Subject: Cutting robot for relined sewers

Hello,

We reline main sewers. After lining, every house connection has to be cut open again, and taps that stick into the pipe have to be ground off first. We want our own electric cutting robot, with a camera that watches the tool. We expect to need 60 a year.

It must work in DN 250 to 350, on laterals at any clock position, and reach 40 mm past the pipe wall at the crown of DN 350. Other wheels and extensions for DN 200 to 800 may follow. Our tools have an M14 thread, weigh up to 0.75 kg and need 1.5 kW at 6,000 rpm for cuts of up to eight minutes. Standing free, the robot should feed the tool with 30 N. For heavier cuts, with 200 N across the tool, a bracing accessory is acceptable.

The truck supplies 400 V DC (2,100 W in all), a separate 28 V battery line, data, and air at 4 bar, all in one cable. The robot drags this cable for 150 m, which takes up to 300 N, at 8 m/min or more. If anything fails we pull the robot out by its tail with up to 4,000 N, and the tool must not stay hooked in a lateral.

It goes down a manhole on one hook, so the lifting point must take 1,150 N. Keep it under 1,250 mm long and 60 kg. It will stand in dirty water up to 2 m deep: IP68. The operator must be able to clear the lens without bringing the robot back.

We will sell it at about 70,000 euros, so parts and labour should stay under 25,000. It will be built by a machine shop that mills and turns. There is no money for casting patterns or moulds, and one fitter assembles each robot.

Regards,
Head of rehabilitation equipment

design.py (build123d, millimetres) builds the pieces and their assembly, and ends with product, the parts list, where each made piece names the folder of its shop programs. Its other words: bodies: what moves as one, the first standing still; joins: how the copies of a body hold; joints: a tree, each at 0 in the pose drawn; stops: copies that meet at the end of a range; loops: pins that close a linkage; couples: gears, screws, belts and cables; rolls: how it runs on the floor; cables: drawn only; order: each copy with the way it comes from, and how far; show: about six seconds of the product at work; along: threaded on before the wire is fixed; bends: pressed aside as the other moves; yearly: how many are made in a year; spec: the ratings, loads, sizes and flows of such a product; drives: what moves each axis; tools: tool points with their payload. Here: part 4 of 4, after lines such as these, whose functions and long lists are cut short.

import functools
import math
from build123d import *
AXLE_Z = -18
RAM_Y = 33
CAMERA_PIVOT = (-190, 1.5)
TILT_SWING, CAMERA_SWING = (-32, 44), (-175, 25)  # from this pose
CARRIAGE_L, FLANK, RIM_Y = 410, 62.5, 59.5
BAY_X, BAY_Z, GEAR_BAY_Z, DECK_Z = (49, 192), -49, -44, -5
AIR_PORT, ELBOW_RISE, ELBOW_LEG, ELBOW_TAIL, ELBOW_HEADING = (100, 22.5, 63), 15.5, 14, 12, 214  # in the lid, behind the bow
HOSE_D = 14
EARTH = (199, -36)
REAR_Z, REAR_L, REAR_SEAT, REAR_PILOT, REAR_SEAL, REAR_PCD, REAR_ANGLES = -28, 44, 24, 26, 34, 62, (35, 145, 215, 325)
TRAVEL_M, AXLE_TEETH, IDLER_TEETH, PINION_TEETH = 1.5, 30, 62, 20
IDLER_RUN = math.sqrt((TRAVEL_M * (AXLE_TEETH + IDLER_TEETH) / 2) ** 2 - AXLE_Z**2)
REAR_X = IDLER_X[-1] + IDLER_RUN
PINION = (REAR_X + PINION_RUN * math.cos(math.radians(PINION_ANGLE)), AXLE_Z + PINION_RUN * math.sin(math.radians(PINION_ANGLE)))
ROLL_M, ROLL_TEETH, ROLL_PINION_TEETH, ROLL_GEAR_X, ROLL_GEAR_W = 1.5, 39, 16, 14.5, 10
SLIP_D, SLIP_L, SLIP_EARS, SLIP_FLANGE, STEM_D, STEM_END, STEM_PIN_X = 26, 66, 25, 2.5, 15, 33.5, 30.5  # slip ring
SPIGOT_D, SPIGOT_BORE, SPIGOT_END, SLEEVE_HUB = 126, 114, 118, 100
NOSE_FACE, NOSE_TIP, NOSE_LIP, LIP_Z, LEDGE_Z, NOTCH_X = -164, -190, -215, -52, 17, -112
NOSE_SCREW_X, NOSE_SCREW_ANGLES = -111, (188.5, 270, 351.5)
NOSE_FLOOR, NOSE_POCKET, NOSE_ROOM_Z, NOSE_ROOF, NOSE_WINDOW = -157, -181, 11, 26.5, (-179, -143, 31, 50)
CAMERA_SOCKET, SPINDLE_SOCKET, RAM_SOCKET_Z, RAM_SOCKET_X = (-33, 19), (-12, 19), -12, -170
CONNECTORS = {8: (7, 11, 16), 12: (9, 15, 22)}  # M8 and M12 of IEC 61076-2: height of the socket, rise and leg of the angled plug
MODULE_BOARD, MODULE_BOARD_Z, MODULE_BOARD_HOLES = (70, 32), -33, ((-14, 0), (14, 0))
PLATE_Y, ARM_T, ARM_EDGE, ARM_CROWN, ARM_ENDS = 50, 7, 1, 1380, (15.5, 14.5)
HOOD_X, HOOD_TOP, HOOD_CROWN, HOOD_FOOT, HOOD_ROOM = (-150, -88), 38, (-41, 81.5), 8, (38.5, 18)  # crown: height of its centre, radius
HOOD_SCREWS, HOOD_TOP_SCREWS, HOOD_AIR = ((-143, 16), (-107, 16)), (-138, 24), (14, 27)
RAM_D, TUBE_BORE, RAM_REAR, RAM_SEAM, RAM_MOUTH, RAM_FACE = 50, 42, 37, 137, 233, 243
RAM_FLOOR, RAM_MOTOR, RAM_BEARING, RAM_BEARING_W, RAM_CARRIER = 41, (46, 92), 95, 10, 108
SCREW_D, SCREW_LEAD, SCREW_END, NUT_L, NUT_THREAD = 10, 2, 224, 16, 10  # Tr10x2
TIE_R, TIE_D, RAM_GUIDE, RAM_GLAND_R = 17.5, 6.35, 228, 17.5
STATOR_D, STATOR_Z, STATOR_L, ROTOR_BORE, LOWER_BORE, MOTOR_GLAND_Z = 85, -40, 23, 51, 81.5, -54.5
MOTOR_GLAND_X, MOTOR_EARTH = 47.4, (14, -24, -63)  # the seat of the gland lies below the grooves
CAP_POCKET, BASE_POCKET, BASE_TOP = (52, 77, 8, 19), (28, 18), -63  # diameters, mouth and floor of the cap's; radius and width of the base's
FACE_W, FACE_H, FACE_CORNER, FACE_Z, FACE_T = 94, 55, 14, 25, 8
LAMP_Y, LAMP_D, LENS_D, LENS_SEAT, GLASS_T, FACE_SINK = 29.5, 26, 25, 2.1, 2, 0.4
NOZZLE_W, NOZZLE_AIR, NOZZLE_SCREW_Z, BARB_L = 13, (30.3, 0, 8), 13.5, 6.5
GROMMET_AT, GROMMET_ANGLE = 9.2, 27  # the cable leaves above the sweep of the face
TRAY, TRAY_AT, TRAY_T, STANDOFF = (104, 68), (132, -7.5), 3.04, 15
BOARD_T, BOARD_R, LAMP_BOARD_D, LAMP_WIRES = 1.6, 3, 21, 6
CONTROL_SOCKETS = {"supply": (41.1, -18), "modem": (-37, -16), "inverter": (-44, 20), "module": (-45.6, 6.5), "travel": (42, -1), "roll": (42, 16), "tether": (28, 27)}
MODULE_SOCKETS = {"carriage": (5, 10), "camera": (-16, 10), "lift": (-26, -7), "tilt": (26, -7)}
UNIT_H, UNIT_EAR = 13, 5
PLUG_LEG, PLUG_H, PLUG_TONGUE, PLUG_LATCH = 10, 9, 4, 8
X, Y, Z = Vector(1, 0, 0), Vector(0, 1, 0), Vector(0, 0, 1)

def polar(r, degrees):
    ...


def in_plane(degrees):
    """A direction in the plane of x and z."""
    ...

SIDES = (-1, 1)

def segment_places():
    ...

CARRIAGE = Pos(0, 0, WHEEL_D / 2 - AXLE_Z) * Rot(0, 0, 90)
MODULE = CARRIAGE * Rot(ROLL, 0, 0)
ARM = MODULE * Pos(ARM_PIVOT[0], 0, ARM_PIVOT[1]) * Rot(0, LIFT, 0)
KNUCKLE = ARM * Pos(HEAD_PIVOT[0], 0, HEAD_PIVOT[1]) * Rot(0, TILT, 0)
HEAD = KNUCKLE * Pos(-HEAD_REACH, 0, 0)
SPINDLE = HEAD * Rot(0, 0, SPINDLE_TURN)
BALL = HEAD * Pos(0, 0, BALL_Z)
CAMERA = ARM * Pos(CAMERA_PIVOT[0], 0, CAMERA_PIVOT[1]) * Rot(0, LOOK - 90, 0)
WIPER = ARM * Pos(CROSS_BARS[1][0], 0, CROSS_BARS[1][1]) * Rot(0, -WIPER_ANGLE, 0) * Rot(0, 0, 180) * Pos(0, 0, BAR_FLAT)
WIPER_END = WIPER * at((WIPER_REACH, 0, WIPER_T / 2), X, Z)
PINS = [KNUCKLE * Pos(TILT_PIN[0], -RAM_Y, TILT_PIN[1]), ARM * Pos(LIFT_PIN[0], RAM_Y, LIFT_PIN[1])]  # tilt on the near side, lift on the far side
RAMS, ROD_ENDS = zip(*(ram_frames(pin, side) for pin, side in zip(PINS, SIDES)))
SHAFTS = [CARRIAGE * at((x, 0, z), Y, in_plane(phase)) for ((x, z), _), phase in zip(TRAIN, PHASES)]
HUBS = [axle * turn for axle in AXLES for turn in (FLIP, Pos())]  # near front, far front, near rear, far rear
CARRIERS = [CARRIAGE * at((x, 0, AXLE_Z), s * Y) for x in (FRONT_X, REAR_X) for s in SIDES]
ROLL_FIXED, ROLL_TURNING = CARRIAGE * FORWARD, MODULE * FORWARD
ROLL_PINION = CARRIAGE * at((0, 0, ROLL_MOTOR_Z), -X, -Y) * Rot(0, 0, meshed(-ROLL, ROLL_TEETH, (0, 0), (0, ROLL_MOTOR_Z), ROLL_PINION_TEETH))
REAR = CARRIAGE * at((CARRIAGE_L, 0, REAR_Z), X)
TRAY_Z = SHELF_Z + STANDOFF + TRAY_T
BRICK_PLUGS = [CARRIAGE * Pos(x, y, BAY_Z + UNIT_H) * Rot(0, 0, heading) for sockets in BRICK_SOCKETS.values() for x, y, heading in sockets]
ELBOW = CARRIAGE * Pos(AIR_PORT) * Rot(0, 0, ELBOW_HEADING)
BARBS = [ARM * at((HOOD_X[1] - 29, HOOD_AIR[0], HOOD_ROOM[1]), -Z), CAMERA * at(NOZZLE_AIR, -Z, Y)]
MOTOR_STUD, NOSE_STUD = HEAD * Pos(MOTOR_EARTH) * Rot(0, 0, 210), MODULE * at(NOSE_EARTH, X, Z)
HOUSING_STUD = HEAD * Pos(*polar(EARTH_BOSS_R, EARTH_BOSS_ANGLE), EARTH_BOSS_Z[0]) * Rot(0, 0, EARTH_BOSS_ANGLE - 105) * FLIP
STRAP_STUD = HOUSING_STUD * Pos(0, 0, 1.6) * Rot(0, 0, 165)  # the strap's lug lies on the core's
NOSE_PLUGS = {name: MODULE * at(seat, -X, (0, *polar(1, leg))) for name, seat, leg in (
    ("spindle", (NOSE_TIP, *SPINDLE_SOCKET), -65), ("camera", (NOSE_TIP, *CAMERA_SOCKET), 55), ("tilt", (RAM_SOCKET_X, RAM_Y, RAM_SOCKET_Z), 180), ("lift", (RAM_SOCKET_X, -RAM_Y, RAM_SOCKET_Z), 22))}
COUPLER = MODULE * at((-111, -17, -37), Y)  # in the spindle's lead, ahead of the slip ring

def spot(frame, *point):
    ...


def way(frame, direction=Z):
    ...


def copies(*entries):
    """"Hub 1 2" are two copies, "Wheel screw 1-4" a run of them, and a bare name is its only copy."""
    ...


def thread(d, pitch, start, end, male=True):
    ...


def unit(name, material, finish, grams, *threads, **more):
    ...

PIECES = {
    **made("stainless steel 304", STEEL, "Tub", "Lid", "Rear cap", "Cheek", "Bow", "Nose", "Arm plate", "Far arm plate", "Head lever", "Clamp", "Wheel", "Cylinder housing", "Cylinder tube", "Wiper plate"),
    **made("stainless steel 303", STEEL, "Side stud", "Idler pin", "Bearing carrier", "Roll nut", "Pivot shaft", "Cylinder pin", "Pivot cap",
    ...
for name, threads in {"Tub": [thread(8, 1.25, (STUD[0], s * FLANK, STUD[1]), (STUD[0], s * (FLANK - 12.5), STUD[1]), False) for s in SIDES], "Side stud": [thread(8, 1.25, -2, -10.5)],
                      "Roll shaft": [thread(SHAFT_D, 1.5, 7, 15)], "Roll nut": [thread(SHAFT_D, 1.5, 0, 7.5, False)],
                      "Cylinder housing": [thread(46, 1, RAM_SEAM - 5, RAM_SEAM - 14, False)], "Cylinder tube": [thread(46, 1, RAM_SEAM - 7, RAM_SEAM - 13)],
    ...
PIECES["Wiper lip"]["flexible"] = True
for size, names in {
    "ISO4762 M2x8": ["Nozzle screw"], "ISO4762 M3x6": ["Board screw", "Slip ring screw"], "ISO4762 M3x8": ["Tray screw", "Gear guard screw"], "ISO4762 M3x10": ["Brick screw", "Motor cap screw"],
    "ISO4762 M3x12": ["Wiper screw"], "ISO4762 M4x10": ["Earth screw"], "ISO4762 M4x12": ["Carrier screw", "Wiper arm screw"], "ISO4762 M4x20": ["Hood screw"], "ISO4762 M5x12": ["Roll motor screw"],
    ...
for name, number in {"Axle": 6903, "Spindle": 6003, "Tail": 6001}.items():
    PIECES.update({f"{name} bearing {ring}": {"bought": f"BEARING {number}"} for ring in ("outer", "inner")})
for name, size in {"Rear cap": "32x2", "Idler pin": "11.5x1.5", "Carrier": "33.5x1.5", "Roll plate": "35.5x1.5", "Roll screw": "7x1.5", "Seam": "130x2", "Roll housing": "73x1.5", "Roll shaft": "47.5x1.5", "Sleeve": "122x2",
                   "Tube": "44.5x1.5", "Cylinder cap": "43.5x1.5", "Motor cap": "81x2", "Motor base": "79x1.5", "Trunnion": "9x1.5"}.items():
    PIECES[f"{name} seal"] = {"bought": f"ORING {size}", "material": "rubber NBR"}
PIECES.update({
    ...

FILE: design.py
    "Camera module": unit("colour board camera 12 V 1.5 W, 80 degree lens, M14 x 0.5 holder", "board, plastic and glass", "black plastic", 18, thread(14, 0.5, FACE_Z - FACE_T, FACE_Z - FACE_T + 3.2)),
    "Lens window": unit("sapphire window 25 x 2", "glass", "clear", 3),
    "Lamp window": unit("frosted glass window 26 x 2", "glass", "#fffbe6 plastic", 2.7),
})

CYLINDERS = ("tilt", "lift")
BODIES = {
    "carriage": [],
    **{name: copies(f"Axle {k}", f"Axle gear {k}", f"Wheel screw {4 * k - 3}-{4 * k}", *[f"{part} {2 * k - 1} {2 * k}" for part in ("Axle bearing inner", "Hub", "Hub screw", "Wheel", "Grit rim")])
       for k, name in ((1, "front axle"), (2, "rear axle"))},
    **{f"idler {k}": copies(f"Idler {k}", f"Idler bush {k}") for k in (1, 2, 3)},
    "travel pinion": copies("Travel motor shaft", "Travel pinion"),
    "roll pinion": copies("Roll motor shaft", "Roll pinion"),
    "module": copies("Roll shaft", "Roll shaft seal", "Roll nut", "Roll gear", "Roll circlip", "Roll bearing inner 1 2", "Sleeve", "Sleeve seal", "Sleeve screw 1-6", "Sleeve dowel 1 2", "Nose", "Nose screw 1-3", "Nose plug", "Short standoff 1 2",
                     "Module board", "Board screw 5 6", "Slip ring", "Slip ring screw 1 2", "Spindle coupler", "Spindle socket", "Spindle plug", "Camera socket", "Camera plug", "Cylinder socket 1 2", "Cylinder plug 1 2",
                     "Earth washer 3", "Earth lug 3", "Earth screw 3", "Pivot bush 1 2", "Cylinder pin", "Pivot cap 5 6", "Pivot screw 5 6"),
    "arm": copies("Arm plate", "Far arm plate", "Pivot shaft 1 2", "Thrust washer 1-4", "Pivot cap 1-4", "Pivot screw 1-4", "Front bar", "Cross bar", "Hood", "Arm screw 1-7", "Lever screw", "Guard screw 1 2", "Guard washer 1 2", "Guard nut 1 2",
                  "Cable clamp", "Hood screw 1 2", "Hose fitting", "Hood barb", "Wiper arm", "Wiper arm screw 1 2", "Wiper lip", "Wiper plate", "Wiper screw 1 2", "Lift lever", "Rod end ball 2",
                  "Lift pin spacer", "Lift pin washer", "Lift pin screw", "Lift pin nut", "Cable trunnion", "Grommet", "Wire seal", "Drive trunnion", "Trunnion seal 1 2", "Trunnion washer 1 2", "Trunnion bolt 1 2", "Swivel motor shaft",
                  "Stop pin 2 3"),
    "head": copies("Clamp", "Clamp screw 1 2", "Pivot bush 3 4", "Head lever", "Rod end ball 1", "Rod end screw", "Motor housing", "Motor cap", "Motor cap seal", "Motor cap screw 1-6", "Motor base", "Motor base seal",
                   "Motor base screw 1 2", "Stator", "Spindle bearing outer 1 2", "Spindle circlip", "Tail bearing outer", "Wave washer", "Spindle seal 1 2", "Seal washer", "Spindle gland",
                   "Earth washer 2 4", "Earth lug 2 4 5", "Earth screw 2 4"),
    "spindle": copies("Spindle", "Key", "Rotor", "Rotor hub", "Spindle nut", "Spindle bearing inner 1 2", "Tail bearing inner", "Slinger", "Ball cutter", "Segment 1-21"),
    "camera": copies("Camera body", "Camera face", "Camera seal", "Face screw 1-4", "Camera module", "Lens window", "Lamp board 1 2", "Lamp window 1 2", "Nozzle", "Nozzle screw 1 2", "Nozzle barb", "Swivel motor", "Swivel motor screw 1 2",
                     "Stop pin 1"),
}
for k, name in enumerate(CYLINDERS, 1):
    BODIES[f"{name} barrel"] = copies(f"Cylinder motor screw {4 * k - 3}-{4 * k}", f"Tie rod {2 * k - 1} {2 * k}", f"Tie screw {2 * k - 1} {2 * k}", *[f"{part} {k}" for part in (
        "Cylinder housing", "Cylinder gland", "Eye bush", "Cylinder tube", "Tube seal", "Motor carrier", "Cylinder motor", "Screw bearing outer", "Cylinder cap", "Cylinder cap seal", "Rod bush", "Rod seal", "Rod wiper")])
    BODIES[f"{name} screw"] = copies(*[f"{part} {k}" for part in ("Lead screw", "Cylinder motor shaft", "Screw bearing inner", "Screw circlip")])
    BODIES[f"{name} rod"] = copies(*[f"{part} {k}" for part in ("Lead nut", "Rod", "Rod nut", "Rod end")])


def joined(how, *pairs):
    """Pairs of copy lists; a single copy on the right takes all on the left."""
    return [[a, b, how] for left, right in ((copies(a), copies(b)) for a, b in pairs) for a, b in zip(left, right * len(left) if len(right) == 1 else right)]


JOINS = [
    *joined("press", ("Pinion bush", "Roll bracket"), ("Stem pin", "Roll bracket"), ("Sleeve dowel 1 2", "Roll shaft"), ("Lid dowel 1 2", "Tub"), ("Wire seal", "Cable trunnion"), ("Idler bush 1-3", "Idler 1-3"), ("Axle bearing inner 1 2", "Axle 1"),
            ("Axle bearing inner 3 4", "Axle 2"), ("Axle seal 1 3 5 7", "Bearing carrier 1-4"), ("Axle seal 2 4 6 8", "Bearing carrier 1-4"), ("Roll seal 1 2", "Roll housing"), ("Roll bearing outer 1 2", "Roll housing"), ("Pivot bush 1 2", "Nose"), ("Pivot bush 3 4", "Clamp"),
            ("Eye bush 1 2", "Cylinder housing 1 2"), ("Rod bush 1 2", "Cylinder cap 1 2"), ("Stop pin 1", "Camera body"), ("Stop pin 2 3", "Far arm plate"), ("Head lever", "Clamp"),
            ("Spindle seal 1 2", "Motor cap"), ("Slinger", "Spindle"), ("Grommet", "Cable trunnion"), ("Tail bearing inner", "Spindle")),
    *joined("glue", ("Stator", "Motor housing"), ("Rotor", "Rotor hub"), ("Seal washer", "Motor cap"), ("Lens window", "Camera face"), ("Lamp window 1 2", "Camera face"), ("Lamp board 1 2", "Camera face")),
    *joined("glue", ("Travel pinion", "Travel motor shaft"), ("Roll pinion", "Roll motor shaft"), ("Roll gear", "Roll shaft"), ("Axle gear 1 2", "Axle 1 2"),
            ("Roll nut", "Roll shaft"), ("Rod 1 2", "Lead nut 1 2")),  # retaining compound, on the keyed and hexagon seats and in the two threads
    *joined("braze", ("Grit rim 1-4", "Wheel 1-4"), ("Segment 1-21", "Ball cutter")),
    *joined("clamp", ("Clamp", "Motor housing")),
    *joined("snap", ("Brick plug 1 2", "Power converter"), ("Brick plug 3 4", "Spindle inverter")),
]


def joint(name, on, moves, frame, axis=Z, span=None, kind="hinge"):
    return {"name": name, "type": kind, "on": on, "moves": moves, "at": spot(frame), "axis": way(frame, axis), **({"range": list(span)} if span else {})}


RAM_REACH = (293.2, 389.2)  # pin to pin
# The tilt cylinder stands on the nose, so lifting the arm folds the head back. Both cylinders know their lengths, and the module board works the head's angle out from them:
JOINTS = [
    joint("travel", "carriage", "rear axle", SHAFTS[4]),
    joint("rotation", "carriage", "module", MODULE, X, (-200, 200)),
    joint("lift", "module", "arm", ARM, Y, (-5, 21)),
    {**joint("tilt", "arm", "head", KNUCKLE, Y, TILT_SWING), "after": {"lift": 0}},
    joint("spindle", "head", "spindle", HEAD),
    joint("camera", "arm", "camera", CAMERA, Y, CAMERA_SWING),  # the lens passes the wiper between -120 and -175
    *[joint(name, "carriage", name, SHAFTS[k]) for k, name in ((0, "front axle"), (1, "idler 1"), (2, "idler 2"), (3, "idler 3"), (5, "travel pinion"))],
    joint("roll pinion", "carriage", "roll pinion", ROLL_PINION, -Z),
]
STOPS = [  # at each power-up the camera runs against its lower stop until the pulses cease or the clutch slips, and counts from there
    {"joint": "tilt", "at": TILT_SWING[0], "between": copies("Clamp", "Lift lever")},
    *[{"joint": "camera", "at": end, "between": copies(f"Stop pin 1 {k}")} for k, end in enumerate(CAMERA_SWING, 2)],
]
COUPLES = [
    {"follows": "travel pinion", "drive": "travel", "ratio": -AXLE_TEETH / PINION_TEETH, "between": copies("Travel pinion", "Axle gear 2")},
    {"follows": "idler 3", "drive": "travel", "ratio": -AXLE_TEETH / IDLER_TEETH, "between": copies("Idler 3", "Axle gear 2")},
    {"follows": "idler 2", "drive": "idler 3", "ratio": -1, "between": copies("Idler 2 3")},
    {"follows": "idler 1", "drive": "idler 2", "ratio": -1, "between": copies("Idler 1 2")},
    {"follows": "front axle", "drive": "idler 1", "ratio": -IDLER_TEETH / AXLE_TEETH, "between": copies("Axle gear 1", "Idler 1")},
    {"follows": "roll pinion", "drive": "rotation", "ratio": -ROLL_TEETH / ROLL_PINION_TEETH, "between": copies("Roll pinion", "Roll gear")},
]
LOOPS = []
for k, (name, ram, pin, driven) in enumerate(zip(CYLINDERS, RAMS, PINS, ("head", "arm")), 1):
    length = (pin.position - ram.position).length
    JOINTS += [joint(f"{name} barrel", "module", f"{name} barrel", ram, Y, (-8, 26)),
               joint(f"{name} rod", f"{name} barrel", f"{name} rod", ram, Z, [round(end - length, 2) for end in RAM_REACH], "slide"),
               joint(f"{name} screw", f"{name} barrel", f"{name} screw", ram)]
    LOOPS.append({"between": [f"{name} rod", driven], "at": spot(pin), "axis": way(pin, Y)})
    COUPLES.append({"follows": f"{name} screw", "drive": f"{name} rod", "ratio": -360 / SCREW_LEAD, "between": copies(f"Lead screw {k}", f"Lead nut {k}")})

DRIVES = [
    {"joint": "travel", "by": copies("Travel motor", "Travel motor shaft"), "rated": 20, "peak": 30, "speed": 152},  # 14 N m x 1.5: 360 N of pull at 8.9 m/min
    {"joint": "rotation", "by": copies("Roll motor", "Roll motor shaft"), "rated": 59, "peak": 87, "speed": 17, "brake": True},  # 25 N m x 39 / 16, with 0.3 degrees of play
    # Each cylinder gives 1150 N, and 1500 at its peak, at 10.3 mm/s, on levers of 70 to 94 (lift) and 49 to 79 (tilt); the ratings are those on the shortest.
    # Neither has a brake: the drivers hold them while the tool cuts, and without power the screw's lead of 4 degrees locks itself behind the gearhead.
    {"joint": "lift", "by": copies("Cylinder motor 2", "Cylinder motor shaft 2"), "rated": 80, "peak": 105, "speed": 6.2},
    {"joint": "tilt", "by": copies("Cylinder motor 1", "Cylinder motor shaft 1"), "rated": 56, "peak": 74, "speed": 7.4},
    {"joint": "spindle", "by": copies("Stator", "Rotor"), "rated": 2.4, "peak": 4.8, "speed": 36000},  # full power for ten minutes, then the thermistor turns it down
    {"joint": "camera", "by": copies("Swivel motor", "Swivel motor shaft"), "rated": 0.15, "peak": 0.3, "speed": 36},
]


def cable(d, *runs, finish="black rubber"):
    """Each run is a body, its frame, and pairs of point and direction in that frame."""
    return {"d": d, "finish": finish, "through": [[body, spot(frame, *p), way(frame, heading)] for body, frame, *points in runs for p, heading in points]}


def inside(*points):
    return "carriage", CARRIAGE, *points


def plug(name):
    """Where a cable meets its socket on the control board."""
    x, y = CONTROL_SOCKETS[name]
    return TRAY_AT[0] + x, TRAY_AT[1] + y, TRAY_Z + STANDOFF + BOARD_T + 5


def brick_lead(k, sense=1):
    """Where a lead leaves a brick's plug, or enters it with sense -1."""
    return "carriage", BRICK_PLUGS[k - 1], ((PLUG_LEG, 0, PLUG_H / 2), sense * X)


def onto(body, stud):
    """An earth core's end in its lug."""
    return body, stud, ((14, 0, 3), -X), ((8, 0, 3), -X)


def nose_plug(name):
    y, z = MODULE_SOCKETS[name]
    return PLUG_X, y, MODULE_BOARD_Z + z


def out_of(name, size):
    """Where a cable leaves its plug on the nose."""
    mouth, rise, leg = CONNECTORS[size]
    return "module", NOSE_PLUGS[name], ((leg, 0, mouth + rise), X)


def into(name):
    """The back of a socket in the nose."""
    return "module", NOSE_PLUGS[name], ((0, 0, -6), Z)


# 400 V DC, 5.2 A, isolated: from the vehicle's contactors, which its stop button opens, down the tether to the socket, the fuses in the power converter and on to the spindle inverter, by latched plugs.
# Spindle, 4 A, 8 at its peak: three phases and earth of 0.75 mm2 and the thermistor's pair, by the slip ring and the nose's socket.
# Earth has its own screw and toothed washer, on bare metal, in tub, nose and motor housing; a strap leads on to the motor base.
# 24 V, 12 A: from the power converter, by four cores of 0.75 mm2, to the control board, which fuses it for the modem, the travel motor (4.2 A, 6.3 at its peak), the roll motor with its brake (2 A)
# and, through the slip ring, the module board (6 A).
# The four axis motors hold their own drivers and encoders; each cable has 24 V and CAN. Roll, lift and tilt know their place without power, and their drivers keep them in range.
# When the data link is lost, the control board cuts their 24 V and the inverter's torque enable.
# Rescue, 28 V, 1.2 A: from the vehicle's battery and a key that must be held, by a pair of 0.75 mm2 in the tether, to its own fuse and diode on the control board, which feed only the module.
# Powered without the control board's heartbeat, the module board lowers the arm and then levels the head, slowly and one at a time, so that the tether can draw the robot out.
# The module board fuses both cylinders (3 A each), makes 12 V for the camera, switches the two lamps and drives the swivel motor, all by the camera cable.
# The nose is wired on the bench; cutter motor, camera and cylinders plug into it from outside.
# Nitrogen, 0.3 bar: the hull's fill, which the control board watches.
# Air, 4 bar: from the tether socket to the hose elbow, by the hose to the hood, and on to the nozzle over the lens.
# The hose is 420 long, and the ends of the roll take 410 of it; its slack lies in one bow behind the module, ahead of the wheels. The air tube's loop under the hood pays out for the camera.
# Spindle and camera cable lie in bows that are longer than lift and tilt ask; the cylinders' cables cross over, so that they can flex.
SOCKET_X, PLUG_X, RING_X = CARRIAGE_L + REAR_SEAT - 12, NOSE_FLOOR + 8 + BOARD_T + 6, -SLEEVE_HUB - SLIP_FLANGE
CABLES = [
    cable(6, inside(((SOCKET_X, -4, -31), -X), ((REAR_X, -4.5, -38), -X), ((250, -4.5, -38), -X)), brick_lead(1, -1), finish="orange rubber"),
    cable(2.6, inside(((SOCKET_X, -3, -24), -X), ((385, -1.5, -30), (-6, 0, -1)), ((REAR_X, -1.5, -31), -X), ((300, -6, -22), (-10, 0, 1)), ((215, -5, -12), (-4, 0, 1)), ((EARTH[0], -13, DECK_Z + 3), -Y),
                      ((EARTH[0], EARTH[1] + 8, DECK_Z + 3), -Y)), finish="#9bc53d rubber"),
    cable(4.5, inside(((SOCKET_X, 4, -32), -X), ((REAR_X, 3, -40), -X), ((215, 3, -40), -X), ((191, 4, -19), (-1, 1, 6)), ((188, 17, 13), (0, 1, 4)), ((174, 19.5, 27), -X), ((*plug("tether")[:2], 13), -Z), (plug("tether"), -Z)),
          finish="blue rubber"),
    cable(5, brick_lead(2), inside(((136, -23, BAY_Z + UNIT_H + PLUG_H / 2), -X)), brick_lead(3, -1), finish="orange rubber"),
    *[cable(2, inside(((186.5, y, BAY_Z + UNIT_H), Z), ((189.5 + 1.5 * s, y, 20), Z), ((181.3, y, 28.2 + 1.5 * s), -X), ((x - 1.5 * s, y, 20), -Z), ((x - 1.5 * s, y, z), -Z)), finish=colour)
      for x, middle, z in [plug("supply")] for s, colour in zip(SIDES, ("black rubber", "red rubber")) for y in (middle + s * 1.1, middle + s * 3.3)],
    cable(3, inside(((108, -14, -16.5), -X), ((86, -22, -16.5), -X), ((75.5, -22, -6), Z), ((75.5, -23, 13), Z), ((85, -23.5, 23), X), ((*plug("modem")[:2], 13), -Z), (plug("modem"), -Z)), finish="grey rubber"),
    cable(2.5, inside(((83, 9, -42), -X), ((68, 9, -27), Z), ((68, 9.5, 9), Z), ((78, 11, 19), X), ((*plug("inverter")[:2], 9), -Z), (plug("inverter"), -Z)), finish="grey rubber"),
    cable(5, inside((plug("travel"), Z), ((191.5, -7, PINION[1]), X), ((PINION[0] - 158, -7, PINION[1]), X))),
    cable(4.5, inside((plug("roll"), Z), ((182, 8, 25), Z), ((166.5, 6, 39), -X))),
    cable(5, brick_lead(4), inside(((66, -6, -20), (-4, 1, 4)), ((STEM_END, -3.8, -1), -X))),
    cable(5, ("module", MODULE, ((RING_X, -4, 3), -X), ((-119.5, -11.5, 2), (-7, -7, -1)), ((-127.5, -28.5, -2), (-1, -9, -4)), ((-124.5, -43.5, -13), (4, -5, -8)), ((-116, -44, -29), (4, 5, -8))),
          ("module", COUPLER, ((0, 0, -11), Z))),
    cable(5, ("module", COUPLER, ((0, 0, 11), Z)), ("module", MODULE, ((-115, 10.5, -29.5), (-4, 6, 7)), ((-124.5, 16, -14), (-3, 0, 4)), ((-150, 1.5, 10), (-7, -5, 4))), into("spindle")),
    cable(1.9, ("module", MODULE, ((NOSE_TIP + 6, SPINDLE_SOCKET[0] + 4, SPINDLE_SOCKET[1]), X), ((-168, 3, 18), (2, 3, 0))), onto("module", NOSE_STUD), finish="#9bc53d rubber"),
    cable(8, out_of("spindle", 12), ("module", MODULE, ((-242, 0, -27), -X)),
          ("arm", ARM, ((-172, 0, -67), -X), ((-226, 30, -40), (-4, 0, 1)), ((-276, -10, -17), (-3, -1, 0)), ((-333, 0, -57), (-4, 0, -1))),
          ("head", HEAD, ((MOTOR_GLAND_X + 16, 0, MOTOR_GLAND_Z), -X), ((LOWER_BORE / 2, 0, MOTOR_GLAND_Z), -X))),
    *[cable(1.9, ("head", HEAD, ((LOWER_BORE / 2 + 1, y, MOTOR_GLAND_Z + 1), -X), ((34.5, 1.5 * y, STATOR_Z - 5.5), Z)), finish="red rubber") for y in (-2, 0, 2)],
    cable(1.9, ("head", HEAD, ((LOWER_BORE / 2 + 1, 0, MOTOR_GLAND_Z - 1.5), -X)), onto("head", HOUSING_STUD), finish="#9bc53d rubber"),
    cable(1.9, ("head", STRAP_STUD, ((8, 0, 3), X), ((14, 0, 3), X)), ("head", HEAD, *[((*polar(r, a), BASE_TOP + 3), (*polar(1, a + 90), 0)) for r, a in ((36, 110), (34, 165), (32, 220))]), onto("head", MOTOR_STUD),
          finish="#9bc53d rubber"),
    cable(6, inside((plug("module"), -X), ((STEM_END, 3.3, -1), -X))),
    cable(6, ("module", MODULE, ((RING_X, 5, -5), -X), ((-120, 11, 0.5), (-7, 6, 4)), ((-128, 28.5, 5), (-1, 10, -1)), ((-125.5, 44.5, -5), (3, 5, -8)), ((-118.5, 44.5, -23), (3, -5, -8)),
              ((-116, 28.5, -33), (-1, -10, -1)), ((-124, 11, -28.5), (-7, -6, 4)), (nose_plug("carriage"), -X))),
    *[cable(4.5, ("module", MODULE, (nose_plug(name), X), ((PLUG_X + 14.5, s * 29.5, -26), Z), ((PLUG_X, s * RAM_Y, RAM_SOCKET_Z), -X)), into(name)) for s, name in zip(SIDES[::-1], CYLINDERS)],
    *[cable(4.5, out_of(name, 8), ("module", MODULE, ((-192, -s * 4, z), (-1, -s * 3, 0))), (f"{name} barrel", ram, ((RAM_GLAND_R, 0, RAM_REAR - 12), Z), ((RAM_GLAND_R, 0, RAM_REAR + 2), Z)))
      for s, name, ram, z in zip(SIDES[::-1], CYLINDERS, RAMS, (-12.5, -4))],
    *[cable(1.1, (f"{name} barrel", ram, ((RAM_GLAND_R, s, RAM_REAR + 2), Z), ((RAM_GLAND_R - 3.5, s, RAM_FLOOR + 1.5), -X), ((3.5, s, RAM_FLOOR + 1.5), -X), ((0, s, RAM_MOTOR[0]), Z)), finish=colour)
      for name, ram in zip(CYLINDERS, RAMS) for s, colour in zip(SIDES, ("black rubber", "red rubber"))],
    cable(4.5, ("module", MODULE, (nose_plug("camera"), X), ((PLUG_X + 21, -25, -3), Z), ((PLUG_X - 6, *CAMERA_SOCKET), -X)), into("camera")),
    cable(4.5, out_of("camera", 8), ("arm", ARM, ((-93, 1, 6), (-8, 2, 5)), ((-114, -15, 14), (-1, -9, 0)), ((-133, -32.75, 15.2), -X), ((-143, -32.75, 15.2), -X)),
          *[("arm", ARM * Pos(CAMERA_PIVOT[0], GROMMET_AT - PLATE_Y, CAMERA_PIVOT[1]), (tuple(r * in_plane(GROMMET_ANGLE)), -in_plane(GROMMET_ANGLE))) for r in (24, 4.2)]),
    *[cable(1, ("arm", ARM, ((CAMERA_PIVOT[0] + s, -41, CAMERA_PIVOT[1]), Y), ((CAMERA_PIVOT[0] + s, -29.5, CAMERA_PIVOT[1]), Y)), ("camera", CAMERA, *points), finish=colour)
      for s, colour in zip(SIDES, ("black rubber", "red rubber")) for points in (
        [((2 * s, -10, 2), Y)], [((2 * s, -22.5 + 1.2 * s, 8), Z), ((-1.8 * s, LAMP_WIRES - LAMP_Y, FACE_Z - 6.6), Z)], [((2 * s, -12, -7), Y), ((2 * s, 12, -7), Y)],
        [((11.5 * s, -13, 6), Y), ((11.5 * s, 10, 10), Y), ((1.8 * s, LAMP_Y - LAMP_WIRES, FACE_Z - 6.6), Z)])],
    cable(4, inside(((SOCKET_X, 2, -23.5), -X), ((REAR_X, 5, -33), -X), ((230, 5.5, -31), -X), ((203, 6, -5), Z), ((200, 15, 20), (-1, 2, 5)), ((178, 24, 39), -X), ((AIR_PORT[0] + 12, 24, 39), -X)),
          ("carriage", ELBOW, ((0, 0, -ELBOW_TAIL), Z)), finish="blue plastic"),
    cable(HOSE_D, ("carriage", ELBOW, ((ELBOW_LEG, 0, ELBOW_RISE), X)),
          inside(((60.5, 5, 81.5), (-10, -1, 1)), ((6, 25, 83), (-1, 1, 0)), ((-20.5, 64, 68.5), (-4, 7, -6)), ((-46.5, 84.5, 32), (-7, 1, -7)), ((-81.5, 85, 14.5), -X)),
          ("module", MODULE, ((-124.5, 89, 14), (-6, -1, 8)), ((-138.5, 68, 56.5), (-1, -4, 3)), ((-160, 28, 74), (-8, -6, 1))),
          ("arm", ARM, ((HOOD_X[1] + 16, *HOOD_AIR), -X))),
    cable(3, ("arm", BARBS[0], ((0, 0, BARB_L), Z)),
          ("arm", ARM, ((-104, 14, -3), X), ((-88, 18, -8), X), ((-75, 24, 2), Z), ((-88, 26, 13), -X), ((-112, 24, 14), -X), ((-133, 14, 15.4), -X), ((-143, 14, 15.4), -X)),
          ("camera", CAMERA, ((28, 4, -12), (1, -1, 3))), ("camera", BARBS[1], ((0, 0, BARB_L), -Z))),
]


def step(frame, direction, travel, *entries, **more):
    return {"put": [c for entry in entries for c in ([entry] if entry[0] == "@" else copies(entry))], "from": way(frame, direction), "travel": travel, **more}


def route(frame, entry, *moves):
    return {"put": [entry] if entry[0] == "@" else copies(entry), "path": [[round(Vector(m).length * v, 4) for v in way(frame, m)] for m in moves]}


def group(name, first, *steps):
    return {"group": name, "steps": [{"put": copies(*first.split(", "))}, *steps]}


def axle_steps(k):
    """The bearings are pressed on by their inner rings; the carriers slide over them, and the seals go in last."""
    steps = [group(f"axle {k}", f"Axle {k}", step(CARRIAGE, NEAR, 45, f"Axle bearing outer {2 * k - 1}", f"Axle bearing inner {2 * k - 1}")), step(CARRIAGE, NEAR, 160, f"@axle {k}"),
             step(CARRIAGE, FAR, 45, f"Axle bearing outer {2 * k}", f"Axle bearing inner {2 * k}")]
    for n in (2 * k - 1, 2 * k):
        frame = CARRIERS[n - 1]
        steps += [group(f"carrier {n}", f"Bearing carrier {n}", step(frame, -Z, 14, f"Carrier seal {n}")), step(frame, Z, 45, f"@carrier {n}"), step(frame, Z, 20, f"Carrier screw {4 * n - 3}-{4 * n}"),
                  step(frame, Z, 30, f"Axle seal {2 * n - 1}"), step(frame, Z, 25, f"Axle seal {2 * n}")]
    return steps


def wheel_steps(k):
    frame = HUBS[k - 1]
    return [group(f"wheel {k}", f"Wheel {k}", {"put": copies(f"Grit rim {k}"), "in_place": "poured"}), step(frame, Z, 20, f"Hub {k}"), step(frame, Z, 20, f"Hub screw {k}"), step(frame, Z, 25, f"@wheel {k}"),
            step(frame, Z, 20, f"Wheel screw {2 * k - 1} {2 * k}")]


def cylinder_steps(k):
    ram, name, both = RAMS[k - 1], CYLINDERS[k - 1], f"{2 * k - 1} {2 * k}"
    return [
        group(f"{name} screw", f"Lead screw {k}", step(ram, -Z, 16, f"Screw bearing outer {k}", f"Screw bearing inner {k}"), step(ram, -Z, 6, f"Screw circlip {k}")),
        group(f"{name} core", f"Motor carrier {k}", step(ram, -Z, 138, f"@{name} screw"), step(ram, -Z, 15, f"Cylinder motor {k}", f"Cylinder motor shaft {k}"), step(ram, Z, 25, f"Cylinder motor screw {4 * k - 3}-{4 * k}"),
              step(ram, Z, 120, f"Lead nut {k}"), step(ram, Z, 130, f"Tie rod {both}"), step(ram, Z, 110, f"Rod {k}")),
        group(f"{name} tube", f"Cylinder tube {k}", step(ram, -Z, 32, f"Tube seal {k}")),
        group(f"{name} cap", f"Cylinder cap {k}", step(ram, -Z, 14, f"Rod seal {k}"), step(ram, -Z, 12, f"Rod bush {k}"), step(ram, Z, 8, f"Rod wiper {k}"), step(ram, -Z, 12, f"Cylinder cap seal {k}")),
        group(f"{name} cylinder", f"Cylinder housing {k}", step(ram, -SIDES[k - 1] * Y, 15, f"Eye bush {k}"), step(ram, -Z, 10, f"Cylinder gland {k}"), step(ram, Z, 98, f"@{name} core"), step(ram, Z, 220, f"@{name} tube"),
              step(ram, Z, 100, f"@{name} cap"), step(ram, Z, 25, f"Tie screw {both}"), step(ram, Z, 20, f"Rod nut {k}"), step(ram, Z, 20, f"Rod end {k}", f"Rod end ball {k}")),
    ]


NEAR, FAR = -Y, Y
ORDER = [
    {"put": copies("Tub")}, step(CARRIAGE, Z, 10, "Lid dowel 1 2"),
    # roll joint
    group("roll plate", "Roll plate", step(ROLL_FIXED, -Z, 6, "Roll plate seal", "Roll screw seal 1-6"), step(ROLL_FIXED, Z, 8, "Seam seal")),
    group("roll shaft", "Roll shaft", step(ROLL_FIXED, Z, 10, "Sleeve dowel 1 2"), step(ROLL_FIXED, -Z, 100, "Roll bearing outer 2", "Roll bearing inner 2")),
    group("roll bearings", "Roll housing", step(ROLL_FIXED, Z, 115, "@roll shaft"), step(ROLL_FIXED, -Z, 50, "Roll bearing outer 1", "Roll bearing inner 1"), step(ROLL_FIXED, -Z, 45, "Roll nut"),
          step(ROLL_FIXED, Z, 25, "Roll seal 1"), step(ROLL_FIXED, Z, 20, "Roll seal 2"), step(ROLL_FIXED, Z, 6, "Roll shaft seal"), step(ROLL_FIXED, -Z, 36, "Roll housing seal")),
    step(ROLL_FIXED, Z, 12, "@roll plate"), step(ROLL_FIXED, Z, 40, "@roll bearings"), step(ROLL_FIXED, Z, 30, "Roll housing screw 1-6"),
    route(CARRIAGE, "Roll gear", 16 * X, 60 * Z), step(CARRIAGE, X, 5, "Roll circlip"),
    # rear cap: the socket's leads are laid along the open trench
    group("rear cap", "Rear cap", step(REAR, -Z, 8, "Rear cap seal"), step(REAR, Z, 35, "Tether socket"), step(REAR, X, 25, "Fill valve")),
    step(REAR, Z, 15, "@rear cap"), step(REAR, Z, 50, "Rear cap screw 1-4"),
    # travel gears and axles
    step(CARRIAGE, Z, 75, "Axle gear 1"), *axle_steps(1),
    *[s for k in (1, 2, 3) for s in (group(f"idler {k}", f"Idler {k}", step(CARRIAGE, FAR, 12, f"Idler bush {k}")), group(f"idler pin {k}", f"Idler pin {k}", step(CARRIAGE, NEAR, 30, f"Idler pin seal {k}")),
                                     route(CARRIAGE, f"@idler {k}", 7 * Vector(IDLER_RUN, 0, -AXLE_Z * (k == 1)).normalized(), 80 * Z), step(CARRIAGE, FAR, 40, f"@idler pin {k}"), step(CARRIAGE, NEAR, 5, f"Idler circlip {k}"))],
    route(CARRIAGE, "Axle gear 2", 7 * Vector(IDLER_RUN, 0, AXLE_Z).normalized(), 75 * Z), *axle_steps(2),
    group("travel drive", "Travel motor, Travel motor shaft", step(CARRIAGE, FAR, 12, "Travel pinion")),
    step(CARRIAGE, Z, 50, "@travel drive"), step(CARRIAGE, Z, 50, "Travel motor screw 1-4"),
    step(CARRIAGE, Z, 100, "Gear guard"), step(CARRIAGE, Z, 80, "Gear guard screw 1-3"),
    # sleeve and slip ring, whose plugs go ahead of it through the shaft into the open bay
    group("sleeve", "Sleeve", step(MODULE, -X, 22, "Sleeve seal")), step(MODULE, -X, 95, "@sleeve"), step(MODULE, -X, 25, "Sleeve screw 1-6"),
    group("slip ring", "Slip ring, Slip ring stem"), step(MODULE, -X, 140, "@slip ring"), step(MODULE, -X, 15, "Slip ring screw 1 2"),
    # electronics: each lead is plugged in before the next layer covers it
    step(CARRIAGE, Z, 35, "Earth washer"), step(CARRIAGE, Z, 35, "Earth lug"), step(CARRIAGE, Z, 40, "Earth screw"),
    step(CARRIAGE, Z, 80, "Power converter", "Spindle inverter"), step(CARRIAGE, Z, 80, "Brick screw 1-4", "Standoff 1 2", "Long standoff 1 2"), step(CARRIAGE, Z, 70, "Brick plug 1-4"),
    group("tray", "Tray", step(CARRIAGE, Z, 10, "Modem"), step(CARRIAGE, Z, 20, "Tray screw 1 2")),
    step(CARRIAGE, Z, 60, "@tray"), step(CARRIAGE, Z, 60, "Standoff 3-6"), step(CARRIAGE, Z, 40, "Control board"), step(CARRIAGE, Z, 40, "Board screw 1-4"),
    # roll drive, and the nose, which is plugged to the slip ring's two long leads while it is still 80 off its spigot
    group("roll drive", "Roll motor, Roll motor shaft", step(CARRIAGE, -X, 20, "Roll pinion")),
    group("roll bracket", "Roll bracket", step(CARRIAGE, -X, 8, "Pinion bush"), step(CARRIAGE, -Z, 12, "Stem pin")), step(CARRIAGE, Z, 25, "@roll bracket"), step(CARRIAGE, Z, 25, "Bracket screw 1-4"),
    route(CARRIAGE, "@roll drive", 28 * X, 50 * Z), step(CARRIAGE, X, 14, "Roll motor screw 1 2"),
    group("nose", "Nose", step(MODULE, NEAR, 25, "Pivot bush 1"), step(MODULE, FAR, 25, "Pivot bush 2"), *[step(MODULE, X, 70, f"Earth {part} 3") for part in ("washer", "lug", "screw")],
          step(MODULE, X, 70, "Short standoff 1 2"), step(MODULE, X, 60, "Module board"), step(MODULE, X, 60, "Board screw 5 6"),
          step(MODULE, -X, 12, "Camera socket", "Spindle socket", "Cylinder socket 1 2"), step(MODULE, X, 65, "Spindle coupler"), step(MODULE, Z, 12, "Nose plug")),
    step(MODULE, -X, 30, "@nose"), *[step(MODULE, (0, *polar(1, a)), 15, f"Nose screw {k}") for k, a in enumerate(NOSE_SCREW_ANGLES, 1)],
    # lid and wheels
    group("lid", "Lid", step(CARRIAGE, Z, 20, "Hose elbow")),
    step(CARRIAGE, Z, 5, "Lid seal"), step(CARRIAGE, Z, 55, "@lid"), step(CARRIAGE, Z, 40, "Lid screw 1-10"), step(CARRIAGE, Z, 40, "Bow"), step(CARRIAGE, Z, 75, "Bow screw 1 2"),
    step(CARRIAGE, NEAR, 15, "Cheek 1", "Side stud 1"), step(CARRIAGE, NEAR, 20, "Cheek screw 1 2"), step(CARRIAGE, FAR, 15, "Cheek 2", "Side stud 2"), step(CARRIAGE, FAR, 20, "Cheek screw 3 4"),
    step(CARRIAGE, NEAR, 20, "Cheek tie screw 1"), step(CARRIAGE, FAR, 20, "Cheek tie screw 2"),
    *[s for k in (1, 2, 3, 4) for s in wheel_steps(k)],
    # cylinders
    *cylinder_steps(1), *cylinder_steps(2),
    step(MODULE, NEAR, 90, "Cylinder pin"), step(MODULE, NEAR, 25, "@tilt cylinder"), step(MODULE, FAR, 25, "@lift cylinder"),
    step(MODULE, NEAR, 10, "Pivot cap 5"), step(MODULE, NEAR, 20, "Pivot screw 5"), step(MODULE, FAR, 10, "Pivot cap 6"), step(MODULE, FAR, 20, "Pivot screw 6"), step(MODULE, -X, 8, "Cylinder plug 1 2"),
    # camera
    group("swivel drive", "Swivel motor, Swivel motor shaft"),
    group("face", "Camera face", step(CAMERA, -Z, 8, "Camera module"), step(CAMERA, Z, 10, "Lamp board 1 2", "Lens window"), step(CAMERA, Z, 6, "Lamp window 1 2")),
    group("cable trunnion", "Cable trunnion", step(ARM, FAR, 8, "Trunnion seal 1"), step(ARM, FAR, 9, "Wire seal"), step(ARM, in_plane(GROMMET_ANGLE), 10, "Grommet")), group("drive trunnion", "Drive trunnion", step(ARM, NEAR, 8, "Trunnion seal 2")),
    group("nozzle", "Nozzle", step(CAMERA, -Z, 6, "Nozzle barb")),

    group("camera", "Camera body", step(CAMERA, FAR, 8, "Stop pin 1"), route(CAMERA, "@swivel drive", 7 * NEAR, 35 * Z), step(CAMERA, FAR, 15, "Swivel motor screw 1 2"), step(CAMERA, Z, 5, "Camera seal"),
          step(CAMERA, Z, 25, "@face"), step(CAMERA, Z, 20, "Face screw 1-4"), step(CAMERA, X, 15, "@nozzle"), step(CAMERA, X, 12, "Nozzle screw 1 2"), step(ARM, NEAR, 12, "@cable trunnion"), step(ARM, FAR, 12, "@drive trunnion")),
    # arm
    group("hood", "Hood", step(ARM, X, 10, "Hose fitting"), step(ARM, -Z, 15, "Cable clamp", "Hood barb"), step(ARM, Z, 25, "Hood screw 1 2")),
    group("wiper", "Cross bar", step(WIPER, Z, 10, "Wiper arm"), step(WIPER, Z, 15, "Wiper arm screw 1 2"), step(WIPER_END, Z, 5, "Wiper lip"), step(WIPER_END, Z, 5, "Wiper plate"), step(WIPER_END, Z, 12, "Wiper screw 1 2")),
    group("clamp", "Clamp", step(HEAD, NEAR, 25, "Pivot bush 3"), step(HEAD, FAR, 25, "Pivot bush 4"), step(HEAD, NEAR, 12, "Head lever"), step(HEAD, NEAR, 110, "Pivot shaft 2"),
          step(HEAD, NEAR, 12, "Thrust washer 3"), step(HEAD, FAR, 20, "Thrust washer 4")),
    group("far side", "Far arm plate", step(ARM, NEAR, 10, "Stop pin 2 3"), step(ARM, FAR, 25, "Guard screw 2"), step(ARM, NEAR, 15, "Guard washer 2"), step(ARM, NEAR, 15, "Guard nut 2"), step(ARM, NEAR, 10, "@hood"), step(ARM, NEAR, 10, "@wiper"),
          step(ARM, NEAR, 10, "Lift lever"), step(ARM, NEAR, 10, "Front bar"), step(ARM, FAR, 32, "Arm screw 5-7", "Lever screw"), step(ARM, NEAR, 10, "@camera"),
          step(ARM, FAR, 5, "Trunnion washer 2"), step(ARM, FAR, 18, "Trunnion bolt 2")),
    group("near side", "Arm plate", step(ARM, NEAR, 25, "Guard screw 1"), step(ARM, FAR, 15, "Guard washer 1"), step(ARM, FAR, 15, "Guard nut 1")),
    step(ARM, NEAR, 120, "Pivot shaft 1"), step(ARM, NEAR, 12, "Thrust washer 1"), step(ARM, FAR, 12, "Thrust washer 2"),
    step(ARM, FAR, 125, "@far side"), step(ARM, FAR, 10, "Pivot cap 2"), step(ARM, FAR, 20, "Pivot screw 2"),
    step(ARM, -Z, 20, "Lift pin spacer"), step(ARM, FAR, 5, "Lift pin washer"), step(ARM, FAR, 38, "Lift pin screw"), step(ARM, NEAR, 14, "Lift pin nut"),
    step(ARM, NEAR, 120, "@clamp"), step(ARM, FAR, 10, "Pivot cap 4"), step(ARM, FAR, 20, "Pivot screw 4"), step(ARM, FAR, 22, "Rod end screw"),
    step(ARM, NEAR, 25, "@near side"), step(ARM, NEAR, 5, "Trunnion washer 1"), step(ARM, NEAR, 20, "Arm screw 1-4", "Trunnion bolt 1", "Pivot cap 1 3"), step(ARM, NEAR, 20, "Pivot screw 1 3"),
    # cutter motor and tool
    group("rotor", "Rotor hub", step(HEAD, Z, 40, "Rotor")),
    group("motor cap", "Motor cap", step(HEAD, -Z, 28, "Spindle bearing outer 2", "Spindle bearing inner 2"), step(HEAD, -Z, 18, "Spindle bearing outer 1", "Spindle bearing inner 1"), step(HEAD, -Z, 6, "Spindle circlip"),
          step(HEAD, Z, 18, "Spindle seal 1"), step(HEAD, Z, 12, "Spindle seal 2"), step(HEAD, Z, 8, "Seal washer"), step(HEAD, Z, 100, "Spindle"), step(SPINDLE, X, 10, "Key"), step(HEAD, -Z, 62, "@rotor"), step(HEAD, -Z, 25, "Spindle nut"),
          step(HEAD, -Z, 12, "Tail bearing outer", "Tail bearing inner"), step(HEAD, Z, 32, "Slinger"), step(HEAD, -Z, 85, "Motor cap seal")),
    group("motor base", "Motor base", step(HEAD, Z, 15, "Wave washer"), step(HEAD, Z, 10, "Earth washer 2"), step(HEAD, Z, 10, "Earth lug 2"), step(HEAD, Z, 14, "Earth screw 2"), step(HEAD, Z, 10, "Motor base seal")),
    group("cutter motor", "Motor housing", step(HEAD, Z, 65, "Stator"), step(HEAD, X, 10, "Spindle gland"), *[step(HEAD, -Z, 25, f"Earth {part}") for part in ("washer 4", "lug 4", "lug 5", "screw 4")],
          step(HEAD, Z, 90, "@motor cap"), step(HEAD, Z, 15, "Motor cap screw 1-6"), step(HEAD, -Z, 15, "@motor base"), step(HEAD, -Z, 25, "Motor base screw 1 2")),
    step(HEAD, -Z, 70, "@cutter motor"), step(HEAD, NEAR, 35, "Clamp screw 1 2"), step(MODULE, -X, 8, "Spindle plug", "Camera plug"),
    group("tool", "Ball cutter", *[step(BALL * place, Z, 6, f"Segment {k}") for k, place in enumerate(segment_places(), 1)]), step(HEAD, Z, 20, "@tool"),
]

product = {
    "name": "Electric sewer cutting robot",
    "yearly": 60,
    "pieces": PIECES,
    "bodies": BODIES,
    "joins": JOINS,
    "joints": JOINTS,
    "stops": STOPS,
    "loops": LOOPS,
    "couples": COUPLES,
    "bends": [copies("Wiper lip", part) for part in ("Camera face", "Lens window", "Camera body", "Nozzle")],
    "rolls": {"along": way(CARRIAGE, -X), "wheels": [["front axle", *copies("Grit rim 1 2")], ["travel", *copies("Grit rim 3 4")]], "driven_by": "travel"},
    "drives": DRIVES,
    "tools": [{"on": "Spindle-1", "at": spot(BALL), "payload_kg": 0.75}],
    "cables": CABLES,
    "order": ORDER,
    "show": [
        {"light": True, "move": {"travel": -200, "camera": -20}, "seconds": 1.2},
        {"move": {"rotation": -50, "lift": 14, "tilt": -14, "spindle": 720}, "seconds": 1.4},
        {"move": {"rotation": 20, "travel": -240, "lift": 17, "tilt": -14, "spindle": 1800}, "seconds": 1.4, "steady": True},
        {"move": {"rotation": -15, "travel": -170, "lift": 6, "tilt": 24, "camera": 15, "spindle": 2880}, "seconds": 1.2, "steady": True},
        {"move": {"rotation": 0, "lift": 0, "tilt": 0, "travel": 0, "camera": 0, "spindle": 3240}, "seconds": 1.3},
    ],
    "spec": {
        "grams": 59000, "volts": 400, "watts": 2100, "ip": 68,
        "flows": [{"of": "air", "bar": 4, "in": spot(ARM, HOOD_X[1] + 14, *HOOD_AIR), "out": spot(BARBS[0], 0, 0, BARB_L - 1), "bore": 1.2},
                  {"of": "air", "bar": 4, "in": spot(BARBS[1], 0, 0, BARB_L - 1), "out": spot(CAMERA, 19, 0, FACE_Z + 1.8), "bore": 1.2}],
        "mates": [["Spindle-1", "M14"]],
        "loads": [{"on": "Ball cutter-1", "newtons": 200, "way": way(HEAD, Y), "at": spot(BALL)}, {"on": "Rear cap-1", "newtons": 4000, "way": way(CARRIAGE, X)}, {"on": "Bow-1", "newtons": 1150, "way": [0, 0, 1]}],
    },
}
